Subject: Arc welding robot arm for our standard cells

Hello,

We build welding cells for steel racks and machine frames, and want our own six-axis arc welding robot: arm, stand, wire feeder and MIG torch as one unit. We expect to take 1,500 a year. The works cost should stay near €8,000, without cabinet and welding source.

Each robot serves two fixtures, one in front and one behind, on tables 800 mm high. It needs 1,454 mm of reach to the wrist centre and must turn at least 150° each way. The three main axes should reach 150°/s. It carries 10 kg, torch included, with the centre of mass up to 100 mm ahead of the tool face and 50 mm off its axis. The tip must repeat within ±0.1 mm.

The torch works between clamps. Ahead of the elbow the arm may be at most 180 mm wide, and no cable or hose may hang outside it there; that is what gets torn off today. We weld at 300 A, 60 % duty, with 0.8 to 1.2 mm wire from a drum on the floor.

Our cabinet has six 220 V three-phase servo channels and 24 V for brakes. Gas comes in 8 mm tube. The floor has four M16 anchors on a 380 mm square, with 500 by 500 mm free for the stand. The complete unit must stay under 280 kg, so that our shop crane can place it.

Expect spatter, grinding dust and splashes: IP54. The robot must suit a cell built to ISO 10218. Crashes happen. Our fitters must be able to renew whatever stops the main axes, and find every axis's zero again, without taking the arm apart.

Please propose a design. Processes and suppliers are up to you.

Regards,
Purchasing, welding cells

# The design

**What the load does to each axis**

1. **Load case.** The worst pose is the arm stretched level with 10 kg centred 206 mm from the wrist centre (200 ahead, 50 aside). I estimate the lower arm at 20 kg, elbow 19, feeder 6, forearm 7 and wrist 3. About J2 that gives (20×0.30 + 19×0.76 + 6×0.50 + 7×1.11 + 3×1.30 + 10×1.49) × 9.81 = 490 N m.

2. **Link lengths.** J2 stands 170 mm ahead of J1, the lower arm is 614, and the wrist centre lies 640 along and 200 above J3: 170 + 614 + √(640² + 200²) = 1,454 mm. With J2 on the J1 axis, the two arms would have to be 170 longer together, and J2 would carry that lever.

3. **Stand height.** With the flange looking down, the tip hangs about 413 mm below the wrist centre, so over an 800 mm table the wrist works near 1,210. A 640 stand puts J2 at 1,090, close to that level, where the arm reaches furthest.

4. **Drives.** Rated torque is the lower of the reducer's rating and motor torque × ratio × efficiency. At J4, seals and bearings take another 1 N m at the reducer's input.

| Axis | Needs, N m | Motor and ratio | Gives, rated / peak |
|---|---|---|---|
| J1 | acceleration only | 1.5 kW, 120:1 | 490 / 1,000 |
| J2 | 490 | 1.5 kW, 121:1 | 600 / 1,100 |
| J3 | about 160 | 750 W, 121:1 | 230 / 400 |
| J4 | 22 | 400 W, 80:1 | 35 / 100 |
| J5 | 22 | 100 W, 117:1 | 24 / 44 |
| J6 | 5 | 100 W, 39:1 | 11 / 17 |

   J1 to J3 use cycloidal reducers, whose main bearings also carry the links. J4 and J5 use strain wave units with crossed roller bearings. J6 has its own crossed roller bearing. A balancer at J2 would save torque, but J2 holds the load without one, so the cost aim rules it out. It also favours catalogue reducers and only four motor sizes.

**Getting the torch cable through the arm**

5. **Feeder behind the elbow, on the J4 line.** A feeder on the waist would relieve J2, but its torch cable would have to loop past two joints. Here it is 851 mm long, and runs straight through J4 as far as the wrist. Raising J4 by 200 lets it pass above the J3 barrel.

6. **Hollow J4.** The motor sits beside the axis and drives a tube by belt (30 to 48 teeth), then a 50:1 unit. A fixed acetal liner leaves 50 mm clear.

7. **Wrist motors across the forearm's arch.** Motors in the elbow would need concentric drive tubes through J4, which would take room from the cable's bore. Instead both 40 mm motors lie across the arch, with the cable below. Belts run under side covers, and the forearm is 160 wide over them.

8. **J6 round a 44 mm bore.** A motor on the axis would block the cable. A belt, a bevel pair (15:30) and a spur pair (15:85) turn a hollow ring gear. Play matters here, so shims set the bevel mesh and an eccentric ring the spur mesh. I estimate 1.4 mrad left; with the tip 49 mm off axis that is 0.07 mm, or ±0.035.

**Turning 334° with the harness inside**

9. **Hollow J1.** An outside loop would have to follow 334° of turn. A hollow reducer with its motor beside it, on a 26:96 gear pair, leaves room for a 42 mm cable tube. The harness lies slack over 900 mm: 167° / 0.9 m = 186°/m. Past shoulder and elbow it loops outside the castings. The welding wire's conduit climbs outside all the way from the drum to the feeder.

10. **Current.** The torch is rated 350 A at 60 %, or 350 × √0.6 = 271 A steady. Five 16 mm² cores carry 3.4 A/mm² to the feeder, and six 10 mm² cores 4.5 A/mm² to the torch. Mat, bushes and an insulating disc keep this current out of the arm's bearings.

**Weight where it costs nothing, stiffness where it counts**

11. **Cast links.** Base and waist are ductile iron: they don't load J2, and iron is over twice as stiff as aluminium. The cast links beyond J2 are A356, at about 2.6 times less weight for the same walls. Milling hollow links from solid would waste metal and time at 1,500 a year; die casting can't form their closed rooms. Cored sand casting does, with cheap tooling.

12. **Stand.** A 180 square tube with 8 mm wall sees about 5 MPa at its corners from J2's peak torque and tilts 0.12 mrad. Stiffness sets its size. Mild steel, which yields at 235 MPa, is enough.

**Crashes**

13. **Stops.** At full speed the links and load bring about 294, 211 and 46 J to the stops of J1, J2 and J3; the motors' rotors add to this.
   - J1: a lug on the waist bends a soft 22 mm steel pin. 21.9³/6 × 300 MPa = 525 N m; over 32° (0.56 rad) that takes 294 J. A rigid stop would pass the blow to the reducer.
   - J2, J3: polyurethane blocks against cast ribs, estimated to take 250 and 85 J at half thickness.
   - All are changed without taking the arm apart; the J1 pin's set screw is reached through the battery hatch.
   - By these figures J1's pin has nothing left for its rotor and J2's blocks 39 J, so an arm at full speed could run past its stop: before release both must be sized with the rotors' energy, and what they push against with them.

14. **Zero and power.** Each joint has a pair of reamed holes that line up only at zero. Every motor has a spring brake. A lithium cell keeps the encoders' turn counters alive.

**How the pieces are made**

- Base, waist, lower arm, elbow, forearm, wrist housing: cored sand castings with 2° draft, 3 mm stock on iron and 2 on aluminium; seats milled.
- Two forearm covers and the motor cover: die-cast A380, thin and open on one side; rims faced.
- Stand: laser-cut plates and sawn tube, welded; the top is milled afterwards, so weld distortion doesn't reach the foot.
- Brackets, lids, motor plates: laser-cut steel, bent where needed.
- Gears: 16MnCr5, hobbed and carburised; the J6 pinion is lapped with its ring gear.
- Shafts, rings, caps, tubes: turned; steel bearing journals and seal tracks ground.
- Gaskets, mat, foam seal: die-cut.
- Encoder board: FR4, varnished against damp.
- Bought: servos, reducers, belts, pulleys, bevel pair, bearings, seals, buffers, sockets, feeder, torch.

**Order of assembly**

1. Screw the centre gear to the J1 reducer and the reducer to the waist, lower them onto the base and bolt from below. Add cable tube, stop pin and J1 motor.
2. Fit the J2 reducer and motor, then the lower arm with its buffers.
3. Fit the J3 drive to the elbow and bolt the elbow on.
4. Build the wrist with its J6 gears and J5 unit, and slide it into the fork. Add bevel wheel, trunnion, pilot ring, motors and belts.
5. Join the J4 unit and drive tube to the forearm, and push both into the elbow. Add J4 motor, belt, cap and liner.
6. Fit feeder, torch, harness and terminal plate; close the covers.
7. Lift the folded robot by four eyebolts onto the anchored stand.

**Against the brief**

- Reach: met, 1,454 mm. Turn: met by the axis, ±167° against ±150°; the gas hoses' twist over that turn stays open, as below.
- Table height: met; with the flange down over an 800 mm table, the wrist still reaches about 1,449 mm.
- Speed: met, 169°/s against 150; J2's motor then runs at 28.2 × 121 = 3,410 of 3,500 rpm.
- 10 kg: met for holding on the estimated masses, except at J5. Its 22 of 24 N m leaves out the torch cable's resistance to bending; that and the wrist's weight must be measured before release. Acceleration at full load is to be tested.
- ±0.1 mm: to be tested.
- Width: met, 160 of 180 mm. No cable outside ahead of the elbow: partly missed; no loop hangs there, but under the forearm's arch the torch cable's lower side stands bare below the side beams. A screwed-on sheet guard must close the arch from below before release; its clearance to the twisting cable, and to the wrist at J5's full bend, has to be worked out. The model doesn't have this guard yet, and still has J1's and J2's stops in their present, too weak form.
- 300 A: torch rating met; cable temperature to be tested.
- Wire: met for 0.8 mm; liner bore 1.5 mm, contact tip to suit the wire. 1.0 and 1.2 mm usually need a 2.0 mm bore, so a second liner must be added; the model lacks it. Whether the outside conduit follows J1's full turn is to be tested.
- Cabinet: voltages and channel count met; the buyer has yet to confirm that its servo channels give up to 7.5 A steady and three times that at peak, read these encoders and feed them with 5 V, even with the emergency stop pressed. Gas: met, 8 mm unions. Anchors: met, four M16 holes on a 380 mm square. Floor plate: met, 450 mm square in 500.
- Mass: not yet shown; the estimate of 254 kg is less than a tenth under the 280 allowed. To be weighed, and the iron castings lightened if it is over.
- IP54: to be tested. ISO 10218: missed as long as J1's and J2's stops are too weak; brakes and stops are provided, assessment to be done.
- Repair after a crash: met; one wrist zero hole lies under a side cover.
- €8,000: not costed; quotes for 1,500 a year must be added up before release. Catalogue drives, shared motors, sand castings and no balancer serve it.

Weak spots still open:

- If J1's twist gathers in the 460 mm along the axis, it reaches 363°/m, above the 250 I allow the gas hoses. Either the stay must rise until 167° / 250 = 0.67 m lies along the axis, or hoses rated for 363°/m must be fitted. How they slide in their grease is to be tested.
- The wrist motors' leads twist 190° / 0.416 m = 457°/m; their maker must rate them for that, or their free length must grow. To be tested.
- The controller must hold J4 plus J6 within ±270° for the torch cable, less than the two axes could turn together. Whether the buyer's can do so is still to be asked.
- The waist may tilt about 1 mrad at J2's peak torque, an estimate to be measured.
- The cell must be changed with the controller on, or the turn counts are lost. That puts a fitter's hands into the base of a live robot: the manual therefore calls for the emergency stop to be pressed first, which takes the power off motors and brakes but must leave the encoders their 5 V, and for the welding source to be locked off. That isn't enough: the encoder board needs a second battery plug, not in the model yet, so that the cell can be changed with all power locked off.

design.py (build123d, millimetres) builds the pieces and their assembly, and ends with product, the parts list, where each made piece names the folder of its shop programs. Its other words: bodies: what moves as one, the first standing still; joins: how the copies of a body hold; joints: a tree, each at 0 in the pose drawn; couples: gears, screws, belts and cables; cables: drawn only; order: each copy with the way it comes from, and how far; show: about six seconds of the product at work; stands: false if it is held, hung or bolted down; mounted: what a wall, door or bench holds; yearly: how many are made in a year; spec: the ratings, loads, sizes and flows of such a product; drives: what moves each axis; tools: tool points with their payload; unit: two parts of one bought reducer or screw; harnesses: wires and cables with their ends, holds and runs, cut to length. Part 1 of 5:

FILE: design.py
"""Six-axis hollow-wrist arc welding robot, 10 kg, 1,454 mm reach, with pedestal, wire feeder and torch.

Each link is drawn in a frame of its own: x forward, y to the robot's left, z up, as in the upright pose.
"""
import math
from bisect import bisect
from collections import namedtuple
from contextlib import contextmanager
from functools import cache
from itertools import accumulate

from build123d import *


def polar(radius, angle, centre=(0, 0)):
    return centre[0] + radius * math.cos(math.radians(angle)), centre[1] + radius * math.sin(math.radians(angle))


def grid(across, along, centre=(0, 0)):
    """The corners of a rectangle, anticlockwise."""
    return [(centre[0] + i * across / 2, centre[1] + j * along / 2) for i, j in ((1, 1), (-1, 1), (-1, -1), (1, -1))]


class Ring(namedtuple("Ring", "circle count thread start", defaults=[0])):
    """A bolt circle."""

    def at(self, centre=(0, 0), turn=0):
        return [polar(self.circle / 2, self.start + turn + 360 * k / self.count, centre) for k in range(self.count)]

    def between(self, k):
        """Midway between bolt k and the next."""
        return polar(self.circle / 2, self.start + 360 * (k + 0.5) / self.count)

    def dowel(self):
        """Its clocking dowel."""
        return self.between(0)


Servo = namedtuple("Servo", "size length flange pilot spigot bolts shaft reach key")
Cycloid = namedtuple("Cycloid", "outside pilot carrier flange_from flange_to height bore case_bolts carrier_bolts zero_gap", defaults=[None])
Teeth = namedtuple("Teeth", "module count shift angle backlash", defaults=[0, 20, 0.08])
Pulley = namedtuple("Pulley", "pitch count")
Stop = namedtuple("Stop", "axis radius angle spread seat block")


# ---------------------------------------------------------------- axes
STAND = 640             # floor to base face
SHOULDER = (170, 450)   # J2 ahead of J1 and above the base face
ARM_LENGTH = 614        # J2 to J3
ROLL_LINE = (0, 200)    # J4 beside and above J3
FORE_LENGTH = 640       # J3 to the wrist centre, along J4
FLANGE_X = 100          # wrist centre to flange
POSE = {"J1": 5, "J2": 65, "J3": -46, "J4": -12, "J5": 69, "J6": -8.5}
TRAVEL = {"J1": (-167, 167), "J2": (-90, 155), "J3": (-150, 80), "J4": (-190, 190), "J5": (-105, 130), "J6": (-210, 210)}

# ---------------------------------------------------------------- shop standards
PITCH = {3: 0.5, 4: 0.7, 5: 0.8, 6: 1, 8: 1.25, 10: 1.5, 14: 1, 16: 2, 20: 1, 24: 1}  # M14, M20 and M24 are the fine threads of panel fittings
CLEAR = {3: 3.4, 4: 4.5, 5: 5.5, 6: 6.6, 8: 9, 10: 11, 16: 18}
LEAD_IN = 0.5
EDGE_BREAK = 0.3  # on the cut edges of the pedestal's plates and of the cast links; drawn square
SLIP, PRESS, PILOT_SLIP = -0.02, 0.02, -0.08  # on a shaft's diameter; the last for the reducers' large pilots
BONDED = -0.03  # room for retaining compound
SMALL_RING_GRIP, RING_SLIDE = 0.006, 0.012  # k5 journals of the thin and miniature bearings; H7 seats, in which a ring slides
RING_FLOAT = 0.4  # behind the outer ring of a floating bearing
DRILL_POINT = 140
DRAFT, DRAIN_D, FIXTURE_D = 2, 8, 6.6
# Each joint has two reamed holes, one in each link, that are in line at the axis's zero only: one ground pin with a diamond tip then passes both
ZERO_PIN, J6_ZERO_PIN, ZERO_DEEP = 6, 4, 10
EYEBOLT, EYEBOLT_SHANK, EYEBOLT_COLLAR = 10, 17, 25  # DIN 580, 230 kg each
# A reducer is centred by its pilot; the dowel that is pressed into it only clocks it, in a radial slot of the link
CARRIER_DOWEL, SMALL_DOWEL, DOWEL_FLOAT = (6, 16), (4, 12), 2
IRON_STOCK, ALLOY_STOCK, DIE_STOCK = 3, 2, 0.6

# ---------------------------------------------------------------- drives
SERVO_130 = Servo(130, 160, 12, 110, 6, Ring(145, 4, 8, 45), 22, 45, 6)
SERVO_80 = Servo(80, 130, 8, 70, 3, Ring(90, 4, 6, 45), 19, 35, 6)
SERVO_60 = Servo(60, 105, 6, 50, 3, Ring(70, 4, 4, 45), 14, 25, 0)
SERVO_40 = Servo(40, 98, 5, 30, 2.5, Ring(46, 2, 4, 45), 8, 18, 0)
J1_UNIT = Cycloid(222, 182, 150, 28, 50, 68, 48, Ring(204, 8, 10, 22.5), Ring(118, 9, 10))
J2_UNIT = Cycloid(184, 150, 126, 28, 45, 68, 38, Ring(168, 16, 8), Ring(100, 12, 10), 11)
J3_UNIT = Cycloid(133, 106, 86, 20, 34, 58, 31, Ring(120, 12, 6), Ring(64, 8, 8), 3)
J1_RATIO, ARM_RATIO, J4_RATIO, J5_RATIO = 32.54, 121, 50, 80
CENTRE_GEAR, J1_PINION = Teeth(1.5, 96), Teeth(1.5, 26)
# J6's meshes are set at assembly and after wear: the spur pair to 0.02 by the eccentric ring, the bevel pair to 0.03 by its shims.
RING_GEAR, J6_PINION = Teeth(0.8, 85, -0.3, 20, 0.01), Teeth(0.8, 15, 0.3, 20, 0.01)
BEVEL_WHEEL, BEVEL_PINION = Teeth(1, 30, -0.3, 20, 0.015), Teeth(1, 15, 0.3, 20, 0.015)
STS_GROOVES = {3: (0.38, 1.95, 1.11), 5: (0.48, 3.25, 1.77)}  # S3M and S5M: the cords' height over the pulley, the groove's width and depth
J4_PULLEY, J4_MOTOR_PULLEY = Pulley(5, 48), Pulley(5, 30)
J5_PULLEY, J6_PULLEY, WRIST_MOTOR_PULLEY = Pulley(3, 22), Pulley(3, 52), Pulley(3, 15)
GROOVE = (2.7, 1.6)  # for an O-ring of 2, squeezed by a fifth
FACE_RINGS = {"J1": 94, "J2": 60, "J3": 40}  # bores of the O-rings under the carriers

# ---------------------------------------------------------------- hard stops, changed from outside after a crash
# At full speed and load J1, J2 and J3 bring 294, 211 and 46 J.
# J1: a lug on the waist's front bends a soft steel pin in the base, by 32 degrees at 530 N m.
STOP_PIN, STOP_PIN_AT, STOP_PIN_ENDS, STOP_SOCKET, STOP_SET_SCREW = 22, (-200, 0), (120, 226), 46, (8, 12)
STOP_SLEEVE, STOP_SET_SCREW_Z = (20, 32, 24), 136
J1_LUG, J1_LUG_WIDE = [(206, 208, 6), (206, 222, 6), (172, 246, 6), (172, 208, 6)], 48
# J2, J3: a lug on the waist or the elbow squeezes a polyurethane block (along the radius, thick, high) against a rib on the lower arm.
# At half their thickness the blocks have taken 250 and 85 J, and press with 27 and 13 kN.
ARM_STOPS = {"J2": Stop((0, 0), 124, 107, 15, -64, (48, 40, 20)), "J3": Stop((0, ARM_LENGTH), 92, 255, 16, -58, (30, 28, 16))}
STOP_FREE, LUG_GAP = 1.5, 2  # degrees from the travel's end to the buffer; the lug's gap to the arm
BUFFER_SCREW, BUFFER_SCREW_INSET, BUFFER_GRIP = 5, 9, 10

# ---------------------------------------------------------------- pedestal
FLOOR_PLATE, FLOOR_T, ANCHORS = 450, 15, grid(380, 380)
TOP_PLATE, TOP_T, TOP_SEAT, TOP_HOLE, TOP_FIXTURE = 400, 20, 96, 120, grid(130, 130)
COLUMN, COLUMN_WALL, COLUMN_R = 180, 8, 16
COLUMN_TOP = STAND - TOP_T + 1  # the top plate is milled by 1
GUSSET, GUSSET_T = (105, 120), 10

# ---------------------------------------------------------------- base
FOOT, FOOT_T, FOOT_BOLTS, FOOT_DOWELS = 380, 18, grid(300, 300), [(172, 110), (172, -110)]
FOOT_EYES = grid(236, 344)  # four slings from a spreader carry the folded robot level
DRUM_R, BASE_TOP, IRON_WALL = 178, 190, 8
DECK_UNDER, J1_FACE = 84, 100
BOX_BACK, BOX_WIDE, BOX_TOP, BOX_BEVEL = -300, 240, 164, 1.5  # connector box
MOUTH, PANEL, MOUTH_AT = (200, 120), (230, 152), (0, 82)
PLATE_SCREWS = grid(214, 136, MOUTH_AT) + [(0, 14), (0, 150)]
HATCH, LID, HATCH_AT = (56, 110), (80, 144), (-254, 0)
LID_SCREWS = grid(62, 126, HATCH_AT)
SHEET_T, PANEL_T, GAS_TUBE, CLIP_TAB = 3, 4, 8, 2
GASKET_T = 1  # the screws squeeze it by a fifth; drawn as cut
BATTERY_CLIP, CELL = (HATCH_AT[0] + 14, 22), (14.5, 50.5)
MAIN_SOCKET_AT, WELD_SOCKET_AT, USER_SOCKET_AT, DRAIN_UNION_AT, GAS_UNIONS = (-38, 50), (52, 52), (68, 122), (86, 36), [(48, 90), (84, 90)]
MAIN_SOCKET_CUTOUT, MAIN_SOCKET_SCREWS = (86, 35), grid(103, 32, MAIN_SOCKET_AT)  # heavy-duty size 16 B
BOARD, BOARD_AT, BOARD_T, STANDOFF = (112, 52), (-38, 112), 1.6, 10
BOARD_HOLES, BOARD_HOLE_D = grid(BOARD[0] - 8, BOARD[1] - 8), 3.2
J1_ZERO, ZERO_RIB_TOP, WELL_FLOOR, BASE_FIXTURE = (-152, 0), BASE_TOP - 2, J1_FACE - 5, grid(190, 190)
TUNNEL, TUNNEL_AT, TUNNEL_X, TUNNEL_SEAL_T, TUNNEL_HOSE = (84, 48), (0, 35), -182, 12, (28, 42)  # from the connector box into the drum
WELD_STUD, WELD_SOCKET_DEEP, WELD_LUG_T, EARTH_LUG_T = (10, 20), 24, 4, 0.8
WELD_LUG_WIDE, WELD_LUG_BARREL, WELD_LUG_REACH = 26, (18, 32), 24
STUD_WASHER, EARTH_WASHER = (10.5, 23, 2.5), (5.3, 10, 0.6)
BASE_CLIP, BASE_CLIP_Z, J1_DRAIN, EARTH_X, EARTH_AT = (-146, -25), 48, (40, 0), -215, (-85, 122)
DRAIN_ELBOW = (22, 18)  # its mouth, beside and above the thread

# ---------------------------------------------------------------- waist
WAIST_UNDER, WAIST_FLOOR = 194, 206
J1_MOTOR_Z, J1_MOTOR_ANGLE = 222, 135
J1_MOTOR_AT = polar(CENTRE_GEAR.module * (CENTRE_GEAR.count + J1_PINION.count) / 2, J1_MOTOR_ANGLE)
GEAR_Z, GEAR_WIDTH, GEAR_PILOT, GEAR_BOLTS = 178, 14, 54, Ring(70, 6, 5)
GEAR_BEARING_Z = WAIST_UNDER + 1
TUBE_BORE, TUBE_NOSE, TUBE_COLLAR, TUBE_ENDS, BUSH_SOCKET = 42, 45, 51, (DECK_UNDER - 3, J1_MOTOR_Z + 11), 8
J1_PINION_Z = GEAR_Z - 1.5  # beyond the shaft's end, so that the washer clamps it
J1_FILLER, WAIST_DRAINS = (40, 52), [(-126, -20), (48, 118), (-14, -130)]
SHOULDER_R, SHOULDER_LEFT = 97, 22
J2_FACE, J2_MOTOR_Y = -90, 2
J2_SEAT = J2_FACE + J2_UNIT.flange_to
# z, back, front, right, left, fullness (left, right), parting
TOWER_ROWS = [(200, -150, 168, -42, 160, (2, 7), 0), (240, -150, 184, -42, 170, (2.1, 7), 0), (290, -130, 210, -42, 178, (2.3, 7), 0),
              (340, -60, 236, -42, 176, (2.5, 7), 0), (400, 40, 257, -42, 166, (2.5, 7), 0), (460, 82, 263, -42, 150, (2.5, 7), 0)]
# In the bowl a web carries the tower's right wall down onto the gear case, and runs out into the hub; the shoulder's ring blends into the front wall
TOWER_WEB, TOWER_WEB_Y, TOWER_WEB_T = [(190, 330, 2), (50, 330, 2), (-12, 268, -60), (-10, 196, 2), (190, 196, 2)], -32, 10
SHOULDER_BLEND = [(213, 347, -12), (234, 300, 5), (290, 400, 5)]
REEL_PAD, REEL_PAD_Y, REEL_PAD_AT = (88, 52), 184, (0, 258)  # for a reel holder, where the wire doesn't come from a drum
REEL_SCREWS = grid(56, 26, REEL_PAD_AT)
EAR_Y, EAR_CLIP, EAR_RISE = -141, (88, 296), 30
WAIST_CLIP, WAIST_CLIP_Z, WAIST_CLIP_TURN = (-84, -100), 218, -40
# A horn behind the shoulder holds the harness stay, and takes an eyebolt when the waist is hoisted
HORN, HORN_Y, HORN_TOP, HORN_EYE = [(100, 500, 10), (52, 504, 6), (54, 468, 8), (88, 446, 10)], 18, 507, (62, 2)
STAY_SCREWS, STAY_CLIP = [(56, 473), (76, 473)], (-58, 535)
# openings in the side view, by the centres and radii of their corners
SCOOP, TRENCH = [(300, 700, 10), (-230, 700, 10), (-230, 266, 10), (88, 492, 174)], [(36, 410, 10), (-220, 410, 10), (-220, 272, 10), (16, 302, 30)]

# ---------------------------------------------------------------- lower arm
ARM_PARTING, ARM_WALL = -92, 9
# z, back, front, outer side, inner side, fullness, parting
ARM_ROWS = [(-92, -92, 92, -132, -73, 6, -92), (45, -93, 80, -133, -72, 6, -92), (110, -98, 42, -133, -62, 5, -92), (190, -112, 2, -133, -56, 4, -92),
            (300, -121, -14, -133, -56, 4, -92), (400, -119, -8, -133, -56, 4, -92), (470, -110, 12, -128, -56, 4, -92),
            (540, -93, 46, -113, -56, 5, -92), (590, -76, 67, -108, -56, 6, -92), (684, -70, 70, -108, -56, 6, -92)]
J2_HUB_INNER, J2_HUB_FLOOR, J3_HUB_INNER, J3_HUB_FLOOR = -76, -114, -58, -92
ARM_PAD_Y, ARM_PAD, ARM_PAD_AT = -136, (76, 300), (-66, 320)
CORE_HOLE, CORE_HOLES = 42, Ring(158, 2, 0, 90).at(ARM_PAD_AT)  # small and round, so that the section stays closed in torsion
ARM_COVER, ARM_COVER_Y = (ARM_PAD[0] - 2, 220), ARM_PAD_Y - GASKET_T - SHEET_T
ARM_COVER_SCREWS, ARM_FIXTURE, ARM_INNER = grid(58, 190, ARM_PAD_AT), grid(16, 170, ARM_PAD_AT), ARM_ROWS[4][4]
ARM_MID_CLIP, ARM_TOP_CLIP = (-37, 320), (-41, 456)

# ---------------------------------------------------------------- elbow
J3_FACE, J3_MOTOR_Y = -70, 10
J3_SEAT = J3_FACE + J3_UNIT.flange_to
BARREL_R, BARREL_LEFT, ALLOY_WALL, NECK_BLEND = 78, 72, 7, 8
HEAD_R, HEAD_BACK, HEAD_FRONT, HEAD_SIDE, CAP_R = 74, 178, 323, -72, 67
# x, bottom, top, left, right, fullness, parting
NECK_ROWS = [(10, -72, 70, -64, 33, 4, 0), (90, -58, 98, -66, 36, 4, 0), (170, -6, 150, -66, 44, 3.5, 0), (240, 62, 185, -60, 46, 3, 0), (308, 132, 205, -40, 40, 3, 0)]
J4_BULKHEAD, J4_SEAT, J4_FACE = 271, 283, 335
J4_BODY, J4_FLANGE, J4_FLANGE_T, J4_STUB, J4_BORE = 108, 132, 10, 62, 50
J4_CASE_BOLTS, J4_OUTPUT_BOLTS, CAP_BOLTS = Ring(96, 12, 5), Ring(121, 12, 5, 15), Ring(120, 6, 5, 30)
CAP_PILOT, CAP_T, LINER_SCREWS = 108, 10, Ring(64, 3, 3)
LINER_D, LINER_LENGTH, LINER_FLANGE, LINER_EDGE = 53.8, J4_FACE - HEAD_BACK + CAP_T + 12, (73, 4), 0.7
J4_MOTOR_X, J4_MOTOR_Y, J4_BELT_X = 211, -112, 197
J4_PULLEY_BORE, J4_PULLEY_WIDE = 64, 14
BRACKET_FOOT, BRACKET_FOOT_AT, BRACKET_UPRIGHT, TENSION = (30, 94), (237, ROLL_LINE[1]), (71, 66), 3
BRACKET_SCREWS = grid(16, 78, BRACKET_FOOT_AT)
MOTOR_BOX, MOTOR_BOX_DEEP, COVER_WALL, MOTOR_BOX_NOTCH = [(299, 248, 24), (220, 216, 42), (200, 146, 22), (299, 150, 24)], 78, 3.5, 156
MOTOR_BOX_SCREWS = {(314, 241): 0, (270, 258): 100, (232, 133): 270, (308, 141): 315}  # place: the way its flute opens
MOTOR_BOX_HOLES = [(-127, ROLL_LINE[1] + side * 17) for side in (1, -1)]  # in its front, for a cable guide; set screws stop them
FEEDER_PAD_Z, FEEDER_PAD_AT = 82, (-32, 17)
SPARE_PAD_X, SPARE_PAD_AT = -82, (30, 0)  # for accessories
FEEDER_PAD_SCREWS = grid(30, 36, FEEDER_PAD_AT)
FEEDER, FEEDER_AT, SHELF_T, FEEDER_MAT = (220, 134, 148), (-178, 17), 6, (216, 90, 2)
FEEDER_FLOOR = FEEDER_PAD_Z + SHELF_T + FEEDER_MAT[2]
FEEDER_BUSH, TORCH_BUSH = (8.2, 10.8, SHELF_T, 20, 2), (4.1, 5.4, 5, 8.6, 1.5)  # bore, shank and its length, collar and its height
SHELF_ENDS, SHELF_WIDE, SHELF_RIB, SHELF_TONGUE, SHELF_BEND = (-280, -80, -6), 102, 34, 64, 10
FEEDER_SCREWS = grid(140, 36, FEEDER_AT)
FEEDER_FRONT = FEEDER_AT[0] + FEEDER[0] / 2
LID_POST = (FEEDER_FRONT - 122, 204)
FEEDER_STUD, FEEDER_GAS, FEEDER_SOCKET = (-10, 148), [(8, 118), (26, 118)], (48, 150)
ELBOW_MOTOR_CLIP, ELBOW_WELD_CLIP = (-136, 173), (-136, 136)
J4_ZERO = J4_OUTPUT_BOLTS.between(8)
# The wrist motors' leads are clipped beside the feeder's socket, so that they lie 400 along J4
LEAD_CLIP, LEAD_FOOT, LEAD_SCREWS = (-18, ROLL_LINE[1]), (18, 76, 6), CAP_BOLTS.at(ROLL_LINE)[::5]
LEAD_WEB_Y, LEAD_WEB_HIGH, LEAD_WEB_END, LEAD_WEB_R = 38, 40, LEAD_CLIP[0] - 10, 12

# ---------------------------------------------------------------- forearm
ROOT_X, ROOT_R, ROOT_NECK = J4_FACE - FORE_LENGTH, 72, -292
# the side view: centres and radii of its arcs, hollow ones negative
FORE_OUTLINE = [(0, 0, 48), (-175, -262, 350), (-265, 53, 30), (-272, -30, 23), (-196, -47, -48), (-175, -259, -260)]
FORE_CROWN = [(0, 0), (24, 1), (46, 2.6), (64, 4.8)]  # from the middle outward: y, inset
FORE_SIDE, FORK_GAP, FORK_PAD, FORK_BACK, ARCH_Z = 62, 53, 51, -90, 22
FORK_OUTLINE = [(60, 100, 5), (FORK_BACK + 15, 100, 5), (FORK_BACK - 22, ARCH_Z + 26, -26), (-280, ARCH_Z - 6, 6), (-280, -90, 6), (60, -90, 5)]
COVER_INSET, COVER_DEEP, COVER_LUG = 4.5, 17, 4
COVER_SCREWS = [(35.5, -9), (-75, 62), (-191, 76), (-278, 66), (-274, -40), (-221, 8), (-135, 10)]
J5_MOTOR_AT, J6_MOTOR_AT, LEDGE_Y, BELT_Y = (-230, 50), (-152, 50), 54, 69
MOTOR_PLATE_T, MOTOR_PLATE_SPAN, PULLEY_SCREW_Z = 4, 78, 6
LEDGE_RUN_OUT = (36, 20, 7)  # each ledge is cut right across the post between the two windows
FORE_CLIP, FORE_GROMMET, FINGER_HOLES, FINGER_D = (-258, 36), (-191, 0), [(-200, -30), (-182, 30)], 25
MOTOR_LEAD, GROMMET_HOLES, NOTCH_HOLE_Y = 5.9, Ring(11, 2, 0, 120).at(), -7  # a small motor's leads in their shrink tube
J5_ZERO = polar(41, 160)

# ---------------------------------------------------------------- wrist
CHEEK_R, CHEEK_Y, SLOT_Y, NOSE_R, NOSE_BACK, NOSE_FRONT = 48, 51, 22, 52, 54, 83
J5_SEAT, J5_CASE, J5_HUB, J5_PAD, J5_PILOT, J5_SHAFT_ENDS, J5_CAM_ENDS = 29, 90, 68, 60, 36, (7, 43), (3, 12)
J5_CASE_BOLTS, J5_HUB_BOLTS, TRUNNION_BOLTS = Ring(82, 8, 3), Ring(50, 8, 3), Ring(42, 6, 3, 30)
PILOT_RING_Y, INPUT_BEARINGS, PILOT_FLANGE = 44, (50, 58), (58, 2)
TRUNNION_PILOT, TRUNNION_H, TRUNNION_GRIP, CROSS_BEARINGS = 35, 12.5, 9, (5, 13)
J6_HUB, J6_HUB_ENDS = 26, (19.5, 24.5)
BEVEL_BORE, WHEEL_FRONT, PINION_FRONT = 6, 6.7, 11  # the bevel gears' faces, from their apex
BEVEL_SHIM, BEVEL_WASHER, INNER_SPACER = (6.1, 10, 0.2), (3.2, 8, 1), (8.1, 11, 2)
GEAR_X, ROLLER_X, CAP_FRONT, WRIST_PLUGS = 65, 76, 91, {"+Y": (70, 0), "-Y": (70, -28)}
GEAR_ROOM, ECCENTRIC_D, ECCENTRIC_X, THROW, BEVEL_PLUG_X = 71, 84, ROLLER_X - 1, 0.2, 1 - CHEEK_R
INSULATOR_T, TORCH_SOCKET, NECK_START, NECK_STRAIGHT, NECK_R, NECK_BEND = 6, 65, 112, 200, 80, 30
J6_BORE, FLANGE_D = 44, 70
THROAT = J6_BORE + 2  # cored behind the ring gear: the bore stays clear if the core shifts
PINION_Y = -RING_GEAR.module * (RING_GEAR.count + J6_PINION.count) / 2
PINION_BEARING_X, NEEDLE_X, SPACER_D, SPACER_SCREW = 18, 51, 16.4, (41, 0)
NIP = 0.15  # left between the pieces that clamp a bearing ring
CAP_COLLAR, J6_ZERO_X, J6_ZERO_ANGLE = (86, 6.5), CAP_FRONT + 3, 135
NOSE_BOLTS, FLANGE_BOLTS, TOOL_BOLTS, TOOL_DOWEL = Ring(93, 8, 3, 22.5), Ring(52, 6, 3, 30), Ring(60, 6, 4), polar(30, 15)

# bore, outside, width
BEARING_698, BEARING_688, BEARING_6810, BEARING_6812, CROSSED_ROLLER = (8, 19, 6), (8, 16, 5), (50, 65, 7), (60, 78, 10), (60, 76, 8)
BEARING_6811, NEEDLE_BEARING, NEEDLE_PLAY = (55, 72, 9), (10, 17, 12), 0.015
J1_SEAL, J2_SEAL, J3_SEAL, J5_SEAL, J6_BACK_SEAL, J6_FRONT_SEAL = (47, 58, 7), (35, 47, 7), (28, 40, 7), (8, 20, 5), (50, 58, 4), (70, 78, 5)
CLIP_BORES = {"Battery clip": CELL[0], "Base clip": 30, "Waist clip": 30, "Shoulder clip": 30, "Harness clip": 18, "Welding clip": 26, "Forearm clip": 14}

# ---------------------------------------------------------------- the links' frames
BASE = Pos(0, 0, STAND) * Rot(0, 0, -90)
WAIST = BASE * Rot(0, 0, POSE["J1"])
ARM = WAIST * Pos(SHOULDER[0], 0, SHOULDER[1]) * Rot(0, POSE["J2"], 0)
ELBOW = ARM * Pos(0, 0, ARM_LENGTH) * Rot(0, POSE["J3"], 0)
FORE = ELBOW * Pos(FORE_LENGTH, *ROLL_LINE) * Rot(POSE["J4"], 0, 0)
WRIST = FORE * Rot(0, POSE["J5"], 0)
TOOL = WRIST * Rot(POSE["J6"], 0, 0)


# ================================================================ places and outlines
WAYS = {"+X": (1, 0, 0), "-X": (-1, 0, 0), "+Y": (0, 1, 0), "-Y": (0, -1, 0), "+Z": (0, 0, 1), "-Z": (0, 0, -1)}


def spot(way, level, point=(0, 0), turn=0):
    """A place on the face that looks that way at that level; point holds the other two coordinates."""
    origin = list(point)
    origin.insert("XYZ".index(way[1]), level)
    return Plane(origin, x_dir=(0, 1, 0) if way[1] == "X" else (1, 0, 0), z_dir=WAYS[way]).location * Rot(0, 0, turn)


def spots(way, level, points=((0, 0),)):
    return [spot(way, level, point) for point in points]


def tangents(circles, inset=0.0):
    """A band led anticlockwise round circles (u, v, radius): for each its centre, radius, and the angles at which the band arrives and leaves."""
    pairs = zip(circles, [*circles[1:], circles[0]])
    leave = [math.degrees(math.atan2(b[1] - a[1], b[0] - a[0]) - math.acos((a[2] - b[2]) / math.dist(a[:2], b[:2]))) for a, b in pairs]
    sweeps = [(leave[k] - leave[k - 1]) % 360 - 360 * (c[2] < 0) for k, c in enumerate(circles)]
    return [(c[:2], c[2] - inset, leave[k - 1], leave[k - 1] + sweeps[k]) for k, c in enumerate(circles)]


def contour(circles, inset=0.0):
    """The face inside that band."""
    arcs = [Edge.make_three_point_arc(*(polar(r, angle, centre) for angle in (a, (a + b) / 2, b))) for centre, r, a, b in tangents(circles, inset)]
    return Face(Wire([e for a, b in zip(arcs, [*arcs[1:], arcs[0]]) for e in (a, Edge.make_line(a @ 1, b @ 0))]))


def oblong(across, along, radius, centre=(0, 0)):
    """The corner circles of a rounded rectangle."""
    return [(*corner, radius) for corner in grid(across - 2 * radius, along - 2 * radius, centre)]


def pad(circles, plane, height, edge=0, draft=DRAFT):
    """A drafted boss on a plane, its far edge rounded."""
    with BuildPart() as boss:
        extrude(plane * contour(circles), abs(height), dir=plane.z_dir * math.copysign(1, height))
        if draft:
            draft_faces = [f for f in boss.faces() if abs(f.normal_at().dot(plane.z_dir)) < 0.5]
            add(boss.solid().draft(draft_faces, plane, math.copysign(draft, height)), mode=Mode.REPLACE)
        if edge:
            fillet(boss.faces().sort_by(Axis(plane.origin, plane.z_dir * height))[-1].edges(), edge)
    return boss.solid()


def pillow(circles, plane, below, above, edge=0):
    """Two bosses back to back on a parting plane."""
    return pad(circles, plane, above, edge).fuse(pad(circles, plane, -below, edge))


def round_body(corners, place=Location()):
    """A body of revolution about a place's z, through corners (radius, z) or (radius, z, fillet)."""
    with BuildPart() as turned:
        with BuildSketch(Plane.XZ) as half:
            with BuildLine():
                Polyline([c[:2] for c in corners], close=True)
            make_face()
            for r, z, edge in (c for c in corners if len(c) == 3):
                fillet(half.vertices().sort_by_distance((r, z, 0))[0], edge)
        revolve(axis=Axis.Z)
    return place * turned.solid()


def stub(place, d, height):
    """A round drafted boss that ends at a place, d across there."""
    return round_body([(0, 0), (d / 2, 0, 2), (d / 2 + height * math.tan(math.radians(DRAFT)), -height), (0, -height)], place)


# ================================================================ lofted bodies
def cross_section(x, y0, y1, z0, z1, n, mid, slope):
    """The outline across X at x: y0 to y1 wide at height mid, z0 to z1 high. n (above, below): 2 an ellipse, 6 nearly square. Both halves lean in by slope."""
    y, half, halves = (y0 + y1) / 2, (y1 - y0) / 2, []
    for high, power in zip((z1 - mid, z0 - mid), n):
        taper = min(slope * abs(high), 0.6 * half)
        turns = [k * math.pi / 200 for k in range(201)]
        rise = [abs(math.sin(t)) ** (2 / power) if 0 < k < 200 else 0 for k, t in enumerate(turns)]
        fine = [complex(y + (half - taper * r) * math.copysign(abs(math.cos(t)) ** (2 / power), math.cos(t)), mid + high * r) for t, r in zip(turns, rise)]
        run = [0, *accumulate(abs(b - a) for a, b in zip(fine, fine[1:]))]
        steps = [(bisect(run, s := run[-1] * k / 12) - 1, s) for k in range(1, 12)]
        points = [fine[0], *(fine[i] + (fine[i + 1] - fine[i]) * ((s - run[i]) / (run[i + 1] - run[i])) for i, s in steps), fine[-1]]
        ways = [Vector(0, -taper, way * high).normalized() * (run[-1] / 12) for way in (1, -1)]
        halves.append(Edge.make_spline([Vector(x, p.real, p.imag) for p in points], ways, parameters=list(range(13)), scale=False))
    return Wire(halves)


def rounded_end(row, depth, how):
    """Rows that close an end over depth: a "dome", or a "barrel" about z."""
    x, y0, y1, z0, z1, n, mid = row
    y, rows = (y0 + y1) / 2, []
    for f in (0.12, 0.2, 0.3, 0.4, 0.5, 0.6, 0.7, 0.8, 0.87, 0.93, 0.97, 0.99, 1):
        g = f if how == "dome" else 1 - (1 - f) ** 4
        rows.append((x + depth * (1 - math.sqrt(1 - f * f)), y + (y0 - y) * f, y + (y1 - y) * f, mid + (z0 - mid) * g, mid + (z1 - mid) * g, n, mid))
    return rows


def even(rows):
    """Rows at even steps, on curves that pass through the given ones and never overshoot them."""
    flat = [(*r[:5], *(r[5] if isinstance(r[5], tuple) else (r[5], r[5])), r[6]) for r in rows]
    steps = [math.hypot(b[0] - a[0], max(abs(v - u) for u, v in zip(a[1:5], b[1:5]))) for a, b in zip(flat, flat[1:])]
    rates = [[(v - u) / h for u, v in zip(a, b)] for a, b, h in zip(flat, flat[1:], steps)]
    slopes = [rates[0], *([2 * p * q / (p + q) if p * q > 0 else 0 for p, q in zip(a, b)] for a, b in zip(rates, rates[1:])), rates[-1]]
    out, count = [], min(max(round(sum(steps) / 22), 10), 40)
    for i in range(count):
        s, k = i * sum(steps) / (count - 1), 0
        while k < len(steps) - 1 and s > steps[k]:
            s, k = s - steps[k], k + 1
        t, h = s / steps[k], steps[k]
        r = [(1 + 2 * t) * (1 - t) ** 2 * a + t * (1 - t) ** 2 * h * p + t * t * (3 - 2 * t) * b + t * t * (t - 1) * h * q
             for a, b, p, q in zip(flat[k], flat[k + 1], slopes[k], slopes[k + 1])]
        out.append((*r[:5], (r[5], r[6]), r[7]))
    return out


def lean(rows, k, side):
    """How much longer than the axis that side runs at row k."""
    a, b = rows[max(k - 1, 0)], rows[min(k + 1, len(rows) - 1)]
    return math.hypot(1, (b[side] - a[side]) / (b[0] - a[0]))


def inside(rows, wall):
    return [(r[0], *(r[i] + wall * lean(rows, k, i) * (1 if i % 2 else -1) for i in range(1, 5)), *r[5:]) for k, r in enumerate(rows)]


def cored(rows, at, wall, start, end, dome):
    """The room inside a lofted body from start to end, with a dome beyond each."""
    first, *rows, last = [r for r in inside(even(rows), wall) if start <= r[0] <= end]
    return lofted([(first[0] - dome, *first[1:]), *rows, (last[0] + dome, *last[1:])], at, (dome, "dome"), (dome, "dome"))


def lofted(rows, at, start=None, end=None):
    """A smooth solid along the plane's X through rows. start, end: (depth, "dome" or "barrel") closes that end."""
    if start:
        rows = rounded_end(rows[0], *start) + rows[1:]
    if end:
        rows = rows[:-1] + rounded_end(rows[-1], -end[0], end[1])[::-1]
    rows = even(rows)
    steep = [min(max(lean(rows, k, 1), lean(rows, k, 2)), 4) for k in range(len(rows))]
    return Solid.make_loft([at * cross_section(*r, math.tan(math.radians(DRAFT)) * s) for r, s in zip(rows, steep)])


# ================================================================ machined features
# Each enters itself in FEATURES, the feature list from which the machines are programmed.
Feature = namedtuple("Feature", "kind name places size depth option", defaults=[None])
FEATURES, CUTS = [], []


@contextmanager
def machining(blank):
    """The features in this block are cut from the blank together."""
    FEATURES.append(Feature("blank", "blank", [], blank.part, 0))
    yield
    add(CUTS, mode=Mode.SUBTRACT)
    CUTS.clear()


def cut(tool, feature):
    FEATURES.append(feature)
    CUTS.extend(place * tool for place in feature.places)


def point_of(d):
    return d / 2 / math.tan(math.radians(DRILL_POINT / 2))


def face_off(name, place, size, stock):
    """A flat face: takes off what stands over a rectangle."""
    cut(Solid.extrude(contour(oblong(*size, 11)), (0, 0, stock)), Feature("face", name, [place], size, stock))


def side_face(name, place, length, stock, height):
    """An upright face, cut with the side of the mill from its floor up; it looks toward the place's -x."""
    cut(block((-stock, -length / 2, 0), (0, length / 2, height)), Feature("side", name, [place], length, height))


def pocket(name, place, circles, height):
    """A pocket, from its floor up."""
    cut(Solid.extrude(contour(circles), (0, 0, height)), Feature("pocket", name, [place], circles, height))


def recess(name, places, d, height):
    """A round face, spot face or clearance bore, from its floor up."""
    cut(Solid.make_cylinder(d / 2, height), Feature("recess", name, places, d, height))


def seat(name, places, d, height):
    """A bore for a fit, with a lead-in, from its floor up to its mouth."""
    r = d / 2
    cut(round_body([(0, 0), (r, 0), (r, height - LEAD_IN), (r + LEAD_IN, height), (0, height)]), Feature("seat", name, places, d, height))


def groove(name, place, ring):
    """For an O-ring of this bore, in the face at a place."""
    (wide, deep), r = GROOVE, ring / 2 + 1
    cut(round_body([(r - wide / 2, -deep), (r + wide / 2, -deep), (r + wide / 2, 0), (r - wide / 2, 0)]), Feature("groove", name, [place], (r, wide), deep))


def drill(name, places, d, depth, reamed=False):
    cut(round_body([(0, 0), (d / 2, 0), (d / 2, -depth), (0, -depth - point_of(d))]), Feature("drill", name, places, d, depth, reamed))


def tap(name, places, thread, depth, drilled=None):
    """A tapped hole; its core hole runs three pitches further, or as deep as drilled."""
    core, drilled = thread - PITCH[thread], drilled or depth + 3 * PITCH[thread]
    hole = round_body([(0, 0), (thread / 2, 0), (thread / 2, -depth), (core / 2, -depth), (core / 2, -drilled), (0, -drilled - point_of(core))])
    cut(hole, Feature("tap", name, places, thread, depth, drilled))


def zero_hole(place, depth=ZERO_DEEP, pin=ZERO_PIN):
    drill("zero holes", [place], pin, depth, reamed=True)


def zero_line(unit, place):
    """Where the zero pin passes the flange of a reducer that stands at a place."""
    return place * Pos(*unit.case_bolts.between(unit.zero_gap))


def j6_zero(d):
    return Rot(0, 0, J6_ZERO_ANGLE) * spot("+X", d / 2, (0, J6_ZERO_X))


def dowel_slot(pilot, at, dowel):
    """In the floor of the pilot at a place, along the radius through a point."""
    (d, length), radius, angle = dowel, math.hypot(*at), math.degrees(math.atan2(at[1], at[0]))
    ends = [(*polar(radius + side * DOWEL_FLOAT / 2, angle), (d - SLIP) / 2) for side in (1, -1)]
    pocket("clocking dowel's slot", pilot * Pos(0, 0, -length / 2), ends, length / 2)


# ================================================================ the castings' outsides (with machining stock) and their cored rooms
SIDE = Plane.XZ  # the side view; its normal points to the robot's right


@cache
def base_skin():
    floor = Plane.XY.offset(-IRON_STOCK)
    inner, top = DRUM_R - IRON_WALL, BASE_TOP
    with BuildPart() as skin:
        add(round_body([(0, -IRON_STOCK), (DRUM_R + 5, -IRON_STOCK), (DRUM_R, top, 3), (0, top)]))
        add(pad(oblong(220, BOX_WIDE + 10, 12, (BOX_BACK + 80, 0)), floor, BOX_TOP + 2 * IRON_STOCK, 4))
        fillet([edge for edge in skin.edges(Select.NEW) if edge.is_interior], 6)
        add(pad(oblong(FOOT, FOOT, 30), floor, FOOT_T + 2 * IRON_STOCK, 4))
        fillet([edge for edge in skin.edges(Select.NEW) if edge.is_interior], 3)
        split(bisect_by=Plane.YZ.offset(BOX_BACK - IRON_STOCK))
        for side in (1, -1):  # bevels, into which the terminal plate's face runs out
            with BuildSketch(floor):
                with Locations((BOX_BACK - IRON_STOCK, side * (BOX_WIDE + 10) / 2)):
                    RegularPolygon(IRON_STOCK + BOX_BEVEL, 4)
            extrude(amount=BASE_TOP, dir=(0, -side * math.tan(math.radians(DRAFT)), 1), mode=Mode.SUBTRACT)
        well = round_body([(0, J1_FACE + 7), (86, J1_FACE + 7), (90, WELL_FLOOR, 4), (inner - 4, WELL_FLOOR, 8), (inner, top + 1), (0, top + 1)])
        rib = pad(oblong(36, 22, 6, (J1_ZERO[0] - 6, 0)), Plane.XY.offset(DECK_UNDER), ZERO_RIB_TOP + IRON_STOCK - DECK_UNDER, 2)  # for the zero hole
        add(well.cut(rib), mode=Mode.SUBTRACT)
    return skin.solid()


@cache
def base_room():
    with BuildPart() as room:
        add(round_body([(0, -10), (DRUM_R - 3, -10), (DRUM_R - 6, DECK_UNDER, 10), (82, DECK_UNDER), (78, DECK_UNDER - IRON_STOCK), (0, DECK_UNDER - IRON_STOCK)]))
        box = pad(oblong(134, BOX_WIDE - 20, 10, (BOX_BACK + 81, 0)), Plane.XY.offset(10), BOX_TOP - 22, 6, 0)
        add(box.cut(Solid.make_cylinder(DRUM_R + 6, BOX_TOP)))
        add(pad(oblong(*TUNNEL, 10, TUNNEL_AT), Plane.YZ.offset(-200), 80, 0, 0))
        add(pad(oblong(*MOUTH, 10, MOUTH_AT), Plane.YZ.offset(BOX_BACK - 15), 40, 0, 0))
        add(pad(oblong(*HATCH, 10, HATCH_AT), Plane.XY.offset(BOX_TOP - 20), 20 + IRON_STOCK, 0, 0))
        add(stub(spot("-Z", BASE_CLIP_Z - IRON_STOCK, BASE_CLIP), 18, 46), mode=Mode.SUBTRACT)
        add(stub(spot("-X", EARTH_X, EARTH_AT), 18, 62), mode=Mode.SUBTRACT)
        add(stub(spot("-Z", STOP_PIN_ENDS[0] - IRON_WALL, STOP_PIN_AT), STOP_SOCKET, 56), mode=Mode.SUBTRACT)
    return room.solid()


def on_stop(stop, level, side=0):
    """A place on the lower arm's inner side: of the rib, or of the buffer at one side (1, -1) of it, whose y points away from the rib."""
    angle = stop.angle + side * stop.spread
    return spot("+Y", level, polar(stop.radius, angle, stop.axis), 180 * (side > 0) - angle)


def buffer_places(stop):
    return [on_stop(stop, stop.seat, side) for side in (1, -1)]


def buffer_screw(stop):
    return Pos(0, BUFFER_SCREW_INSET - stop.block[1] / 2)


def stop_lug(joint, centre, sense):
    """It fills the arc that the buffers never reach; sense is the way in which the lower arm turns about its link."""
    stop, edge = ARM_STOPS[joint], 6
    (long, thick, _), (least, most) = stop.block, sorted(sense * end for end in TRAVEL[joint])
    root, tip, corners = stop.radius - long / 2 - 2 * edge, stop.radius + long / 2 - edge, []
    for side, turned in ((1, most), (-1, least)):
        angle = stop.angle + turned + side * (stop.spread + STOP_FREE)
        corners += [polar(thick / 2 + edge + behind, angle + side * 90, polar(r, angle, centre)) for r, behind in ((root, 0), (tip, 0), (tip - edge, 20))][::side]
    return pillow([(*corner, edge + 2) for corner in corners], SIDE, 6, -stop.seat - LUG_GAP, 2)


@cache
def waist_gear_case():
    """The ring under the waist's floor that takes the J1 reducer and its gears."""
    rim, bore = J1_FACE + J1_UNIT.flange_to - IRON_STOCK, J1_UNIT.pilot / 2 - IRON_STOCK
    with BuildPart() as case:
        add(round_body([(0, rim), (113, rim), (115, WAIST_UNDER + 2), (0, WAIST_UNDER + 2)]))
        add(stub(spot("-Z", 158, J1_MOTOR_AT), 64, 38))
        add(round_body([(0, rim), (bore, rim), (bore, WAIST_UNDER + 2), (0, WAIST_UNDER + 2)]), mode=Mode.SUBTRACT)
    return case.solid()


@cache
def waist_skin():
    right = -J2_SEAT + IRON_STOCK
    with BuildPart() as skin:
        add(round_body([(0, WAIST_UNDER), (DRUM_R + 2, WAIST_UNDER), (DRUM_R + 2, 206, 3), (DRUM_R, 210, 3), (DRUM_R - 1, 284, 40), (80, 324, 60), (0, 328)]))
        add(lofted(TOWER_ROWS, Plane.ZX))
        add(round_body([(0, right), (SHOULDER_R - 2, right), (SHOULDER_R, 0), (SHOULDER_R - 1, -SHOULDER_LEFT, 5), (0, -SHOULDER_LEFT)], spot("-Y", 0, SHOULDER)))
        add([stop_lug("J2", SHOULDER, -1), pillow(J1_LUG, SIDE, J1_LUG_WIDE / 2, J1_LUG_WIDE / 2, 2), pillow(HORN, SIDE, HORN_Y + IRON_STOCK, 14, 2)])
        add(pad(oblong(*REEL_PAD, 12, REEL_PAD_AT), SIDE.offset(-150), 150 - REEL_PAD_Y - IRON_STOCK, 2))
        add(pad([(*EAR_CLIP, 14), (72, 256, 20)], SIDE.offset(20), -EAR_Y + IRON_STOCK - 20, 2))
        add(stub(spot("+Y", J2_FACE + J2_UNIT.height + 2 - IRON_STOCK, SHOULDER), J2_UNIT.pilot - 8, 30), mode=Mode.SUBTRACT)
    return skin.solid()


def waist_web():
    with BuildPart() as web:
        add(pad(TOWER_WEB, SIDE.offset(-TOWER_WEB_Y), TOWER_WEB_T, 0, 0))
        fillet(web.edges().filter_by(Plane.XZ), 3)
    return web.solid()


@cache
def waist_room():
    """The bowl in which the two motors lie, open to the left and to the back."""
    with BuildPart() as room:
        add(round_body([(0, WAIST_FLOOR), (DRUM_R - IRON_WALL, WAIST_FLOOR, 5), (DRUM_R - IRON_WALL - 1, 278, 32), (78, 315, 52), (0, 319)]))
        add(waist_web(), mode=Mode.SUBTRACT)
        fillet(room.edges(Select.NEW), 4)
        add(lofted(inside(TOWER_ROWS[1:], 11), Plane.ZX))
        add(pad(SCOOP, SIDE.offset(-SHOULDER_LEFT - 1), -180, 0, 0))
        add(pad([(SHOULDER_LEFT + 6, 695, 5), (SHOULDER_LEFT + 6, 452, 5), (98, 400, 32), (140, 344, 5), (198, 344, 5), (198, 695, 5)], Plane.YZ.offset(150), 155, 0, 0))  # the front wall's edge
        add(pad(TRENCH, SIDE.offset(-36), DRUM_R + 50, 0, 0))  # for the harness, and for the lower arm when it runs into its back stop
        add(pad([(*SHOULDER, SHOULDER_R + 1), *SHOULDER_BLEND], SIDE.offset(-SHOULDER_LEFT - 0.5), 80, 0, 0), mode=Mode.SUBTRACT)
        add(round_body([(0, J2_MOTOR_Y + IRON_STOCK), (82, J2_MOTOR_Y + IRON_STOCK), (84, 150), (0, 150)], spot("+Y", 0, SHOULDER)))
        add(pad(oblong(138, 138, 20), Plane(spot("+Z", J1_MOTOR_Z + 8, J1_MOTOR_AT, J1_MOTOR_ANGLE)), 120, 0, 0))
        add(pad(oblong(132, 132, 18), Plane(spot("+Z", WAIST_FLOOR - 2, J1_MOTOR_AT, J1_MOTOR_ANGLE)), J1_MOTOR_Z + IRON_STOCK - WAIST_FLOOR + 2), mode=Mode.SUBTRACT)
        add(stub(spot("+Z", J1_MOTOR_Z + IRON_STOCK - 1), 62, 22), mode=Mode.SUBTRACT)
        add(stub(spot("+Z", WAIST_CLIP_Z + IRON_STOCK, WAIST_CLIP), 20, 18), mode=Mode.SUBTRACT)
        add(stub(spot("+Z", J1_MOTOR_Z, J1_ZERO), 20, 18), mode=Mode.SUBTRACT)
        add(stub(spot("+Z", WAIST_FLOOR + 7), BEARING_6811[1] + 16, 9), mode=Mode.SUBTRACT)
    return room.solid()


@cache
def arm_skin():
    with BuildPart() as skin:
        add(lofted(ARM_ROWS, Plane.ZX, start=(92, "barrel"), end=(70, "barrel")))
        add(pad(oblong(ARM_PAD[0] + 2, ARM_PAD[1] + 2, 14, ARM_PAD_AT), SIDE.offset(110), -ARM_PAD_Y + ALLOY_STOCK - 110))
        for stop in ARM_STOPS.values():
            long, thick, high = stop.block
            add(pad(oblong(long + 4, thick + 12, 6, (2, 0)), Plane(on_stop(stop, stop.seat - 6)), high + 6, 2))
        for unit, floor, at in ((J2_UNIT, J2_HUB_FLOOR, (0, 0)), (J3_UNIT, J3_HUB_FLOOR, (0, ARM_LENGTH))):
            add(stub(spot("+Y", floor - ALLOY_STOCK, at), unit.carrier - 10, 22), mode=Mode.SUBTRACT)
    return skin.solid()


@cache
def arm_room():
    with BuildPart() as room:
        add(cored(ARM_ROWS, Plane.ZX, ARM_WALL, 125, 490, 22))
        add(pad([(-72, 90, 10), (-40, 90, 10), (-54, 200, 10), (-62, 135, 20)], Plane.YZ.offset(-130), 180, 0, 0), mode=Mode.SUBTRACT)  # a thicker wall under the J2 stop
        add(rods(spots("+Y", ARM_PAD_Y - ALLOY_STOCK, CORE_HOLES), CORE_HOLE, 34))
    return room.solid()


@cache
def elbow_skin():
    right, back, front = -J3_SEAT + ALLOY_STOCK, HEAD_BACK - ALLOY_STOCK, HEAD_FRONT + ALLOY_STOCK
    with BuildPart() as skin:
        add(round_body([(0, right), (BARREL_R - 2, right, 5), (BARREL_R, 0), (BARREL_R - 3, -BARREL_LEFT, 10), (0, -BARREL_LEFT)], spot("-Y", 0)))
        add(lofted(NECK_ROWS, SIDE))
        fillet(skin.edges(Select.NEW), NECK_BLEND)
        add(round_body([(0, back), (CAP_R, back), (HEAD_R, 240, 200), (HEAD_R, front), (0, front)], spot("+X", 0, ROLL_LINE)))
        fillet(skin.edges(Select.NEW), NECK_BLEND)
        add(pillow([(x, z, r + 3.5) for x, z, r in MOTOR_BOX], SIDE, 5, -HEAD_SIDE + ALLOY_STOCK))
        add(pillow([(-16, FEEDER_PAD_Z - 4, 8), (-52, FEEDER_PAD_Z - 4, 8), (-52, 40, 8), (-16, 40, 8)], SIDE, 52, 24, 3))
        add(pillow(oblong(30, 44, 6, (SPARE_PAD_X - ALLOY_STOCK + 15, 0)), SIDE, 52, 2))
        add(stop_lug("J3", (0, 0), 1))
        add(stub(spot("+Y", J3_FACE + J3_UNIT.height + 2 - ALLOY_STOCK), J3_UNIT.pilot - 7, 30), mode=Mode.SUBTRACT)
    return skin.solid()

@cache
def elbow_room():
    with BuildPart() as room:
        inner, mouth, wall = HEAD_R - ALLOY_WALL, CAP_PILOT / 2 - ALLOY_STOCK, J4_BULKHEAD - ALLOY_STOCK
        add(cored(NECK_ROWS, SIDE, ALLOY_WALL, 88, 250, 14))
        add(rods(spots("+X", 150, [ROLL_LINE]), 2 * CAP_R + 16, 46), mode=Mode.SUBTRACT)  # the rim for the cap stays whole
        add(round_body([(0, 165), (mouth, 165), (mouth, 194), (inner - 5, 202, 4), (inner, 240), (inner, wall, 6), (38, wall), (38, J4_SEAT + ALLOY_STOCK),
                        (J4_BODY / 2 - ALLOY_STOCK, J4_SEAT + ALLOY_STOCK), (J4_BODY / 2 - ALLOY_STOCK, 336), (0, 336)], spot("+X", 0, ROLL_LINE)))
        add(pad(oblong(20, 76, 8, (J4_BELT_X, ROLL_LINE[1])), SIDE.offset(30), 55, 0, 0))
    return room.solid()


def elbow_motor_well():
    return round_body([(0, J3_MOTOR_Y + ALLOY_STOCK), (62, J3_MOTOR_Y + ALLOY_STOCK, 6), (64, BARREL_LEFT + 1), (0, BARREL_LEFT + 1)], spot("+Y", 0))


@cache
def forearm_skin():
    with BuildPart() as skin:
        for side in (1, -1):
            add(Solid.make_loft([(SIDE.offset(side * y) * contour(FORE_OUTLINE, inset)).outer_wire() for y, inset in FORE_CROWN]))
        back = ROOT_X - J4_FLANGE_T - ALLOY_STOCK
        add(round_body([(0, back), (ROOT_R, back), (ROOT_R, ROOT_NECK + 2, 6), (50, -272), (0, -272)], spot("+X", 0)))
    return skin.solid()


@cache
def forearm_channel():
    """The way of the torch cable under the arch, and the fork's gap."""
    with BuildPart() as channel:
        add(pad(FORK_OUTLINE, SIDE.offset(-FORK_GAP), 2 * FORK_GAP, 0, 0))
        fillet(channel.edges().filter_by(Plane.XZ), 4)
        add(stub(spot("-Y", FORK_PAD - ALLOY_STOCK), J5_PAD - 2, 6), mode=Mode.SUBTRACT)
        add(round_body([(0, -330), (J4_FLANGE / 2 - ALLOY_STOCK, -330), (J4_FLANGE / 2 - ALLOY_STOCK, ROOT_X - ALLOY_STOCK), (27, ROOT_X - ALLOY_STOCK),
                        (27, -290), (20, -262), (0, -262)], spot("+X", 0)))
    return channel.solid()


@cache
def forearm_bay():
    """The room of the two wrist motors, with a window at both ends of each."""
    with BuildPart() as bay:
        add(pad([(-120, 51, 22), (-175, 60, 19), (-258, 56, 18), (-258, 41, 12)], SIDE.offset(-45), 90, 0, 0))
        fillet(bay.edges().filter_by(Plane.XZ), 4)
        for at in (J5_MOTOR_AT, J6_MOTOR_AT):
            add(pad(oblong(60, 44, 5, at), SIDE.offset(-70), 140, 0, 0))
    return bay.solid()


@cache
def wrist_skin():
    front, wide = NOSE_FRONT + ALLOY_STOCK, CHEEK_Y + ALLOY_STOCK
    with BuildPart() as skin:
        add(pillow([(0, 0, CHEEK_R + 2), (54, -48, -20), (front - 6, -26, 6), (front - 6, 14, 6), (56, 45, -20)], SIDE, wide, wide))
        add(round_body([(0, NOSE_BACK), (NOSE_R - 8, NOSE_BACK, 4), (NOSE_R - 0.5, NOSE_BACK + 12, 8), (NOSE_R - 0.5, front), (0, front)], spot("+X", 0)))
        add(pillow([(front - 6, -20, 6), (NOSE_BACK + 6, -20, 6), (NOSE_BACK + 14, -46, 8), (front - 6, -50, 6)], SIDE, 12, CHEEK_Y - 2, 5))  # boss at the grease plug
        add([stub(spot("-Y", J5_SEAT + ALLOY_STOCK), J5_CASE - 6, 25), stub(spot("+Y", -SLOT_Y - 7), TRUNNION_PILOT - 6, 25)], mode=Mode.SUBTRACT)
    return skin.solid()


@cache
def wrist_room():
    with BuildPart() as room:
        add(pad(oblong(130, 2 * SLOT_Y, 6, (NOSE_BACK - 64.5, 0)), Plane.XY.offset(-70), 140, 0, 0))
        add(round_body([(0, 40), (SLOT_Y - 1, 40), (THROAT / 2, 48), (THROAT / 2, 66), (31, 66), (31, 100), (0, 100)], spot("+X", 0)))
        add(stub(spot("+Y", 2.5 - SLOT_Y), TRUNNION_PILOT + 8, 5), mode=Mode.SUBTRACT)  # wall behind the bevel wheel
    return room.solid()


@cache
def cover_skin(side):
    """A forearm cover as cast; side is 1 on the left, -1 on the right."""
    rim = SIDE.offset(-side * (FORE_SIDE - DIE_STOCK))
    shrunk = lambda by: [(u, v, r - by) for u, v, r in FORE_OUTLINE]
    with BuildPart() as cover:
        add(pad(shrunk(COVER_INSET), rim, -side * (COVER_DEEP + DIE_STOCK), 11, 5))
        room = pad(shrunk(COVER_INSET + COVER_WALL), rim, -side * (COVER_DEEP + DIE_STOCK - COVER_WALL), 7.5, 5)
        add(room.cut(*(stub(place, 12, 20) for place in spots("-Y" if side > 0 else "+Y", side * (FORE_SIDE - 5), COVER_SCREWS))), mode=Mode.SUBTRACT)
        add([round_body([(0, 0), (3.75, 0), (4.2, COVER_DEEP), (0, COVER_DEEP)], place)
             for place in spots("+Y" if side > 0 else "-Y", side * (FORE_SIDE + COVER_LUG), COVER_SCREWS)], mode=Mode.SUBTRACT)
    return cover.solid()


@cache
def motor_cover_skin():
    rim, deep = SIDE.offset(-HEAD_SIDE - DIE_STOCK), MOTOR_BOX_DEEP + DIE_STOCK
    flute = lambda at, r: [(*at, r), (*polar(20, MOTOR_BOX_SCREWS[at], at), r + 3)]
    with BuildPart() as cover:
        add(pad(MOTOR_BOX, rim, deep, 14))
        room = pad([(x, z, r - COVER_WALL) for x, z, r in MOTOR_BOX], rim, deep - COVER_WALL, 14 - COVER_WALL)
        add(room.cut(*(pad(flute(at, 12), rim.offset(deep), -deep - 1) for at in MOTOR_BOX_SCREWS)), mode=Mode.SUBTRACT)
        add([pad(flute(at, 8.5), rim.offset(deep + 1), COVER_LUG - MOTOR_BOX_DEEP - 1) for at in MOTOR_BOX_SCREWS], mode=Mode.SUBTRACT)
    return cover.solid()


# ================================================================ cast pieces
def make_base():
    with BuildPart() as base:
        add(base_skin())
        add(base_room(), mode=Mode.SUBTRACT)
        with machining(base):
            face_off("foot", spot("-Z", 0, (-58, 0)), (520, FOOT + 10), IRON_STOCK + 1)
            recess("underside of the deck", spots("-Z", DECK_UNDER), 146, IRON_STOCK + 1)
            recess("clip boss", spots("-Z", BASE_CLIP_Z, [BASE_CLIP]), 26, IRON_STOCK + 1)
            drill("foot bolts", spots("-Z", 0, FOOT_BOLTS), CLEAR[16], FOOT_T + 5)
            drill("foot dowels", spots("-Z", 0, FOOT_DOWELS), 10, FOOT_T + 6, reamed=True)
            drill("carrier bolts", spots("-Z", DECK_UNDER, J1_UNIT.carrier_bolts.at()), CLEAR[10], 25)
            tap("grease drain", spots("-Z", DECK_UNDER, [J1_DRAIN]), 8, 11, 25)
            tap("clip screw", spots("-Z", BASE_CLIP_Z, [BASE_CLIP]), 6, 12)
            seat("carrier pilot", spots("+Z", J1_FACE), J1_UNIT.carrier, 7)
            seat("lip seal", spots("+Z", J1_FACE - J1_SEAL[2]), *J1_SEAL[1:])
            groove("O-ring", spot("+Z", J1_FACE), FACE_RINGS["J1"])
            recess("cable way", spots("+Z", DECK_UNDER - 1), TUBE_COLLAR + 3, 10)
            recess("foot bolt faces", spots("+Z", FOOT_T, FOOT_BOLTS), 34, 5)
            face_off("battery lid", spot("+Z", BOX_TOP, HATCH_AT), (LID[0] + 6, LID[1] + 6), IRON_STOCK + 1)
            tap("lid screws", spots("+Z", BOX_TOP, LID_SCREWS), 5, 9, 14)
            face_off("stop pin face", spot("+Z", BOX_TOP, STOP_PIN_AT), (30, 30), IRON_STOCK + 2)
            seat("stop pin", spots("+Z", STOP_PIN_ENDS[0], [STOP_PIN_AT]), STOP_PIN, BOX_TOP - STOP_PIN_ENDS[0])
            recess("eyebolt faces", spots("+Z", FOOT_T, FOOT_EYES), EYEBOLT_COLLAR + 2, 5)
            tap("eyebolts", spots("-Z", 0, FOOT_EYES), EYEBOLT, FOOT_T + 7)
            dowel_slot(spot("+Z", J1_FACE), J1_UNIT.carrier_bolts.dowel(), CARRIER_DOWEL)
            drill("fixture holes", spots("+Z", WELL_FLOOR, BASE_FIXTURE), FIXTURE_D, 14)
            drill("drains", [spot(way, side * (DRUM_R + 4), (0, WELL_FLOOR + 3.5)) for way, side in (("+Y", 1), ("-Y", -1))], DRAIN_D, 26)  # from the well to the open
            recess("zero face", spots("+Z", ZERO_RIB_TOP, [J1_ZERO]), 30, IRON_STOCK + 1)
            zero_hole(spot("+Z", ZERO_RIB_TOP, J1_ZERO))
            for way in ("+Z", "-Z"):
                side_face("terminal plate", spot(way, MOUTH_AT[1], (BOX_BACK, 0)) * Pos(0, 0, -1), BOX_WIDE + 20, IRON_STOCK + 1, MOUTH_AT[1] + IRON_STOCK + 1)
            tap("plate screws", spots("-X", BOX_BACK, PLATE_SCREWS), 5, 8.5)
            tap("earth screw", spots("-X", EARTH_X, [EARTH_AT]), 5, 10.5)
            tap("stop pin set screw", spots("-X", STOP_PIN_AT[0] - STOP_SOCKET / 2 - 1, [(0, STOP_SET_SCREW_Z)]), STOP_SET_SCREW[0], 17)
    return base.part
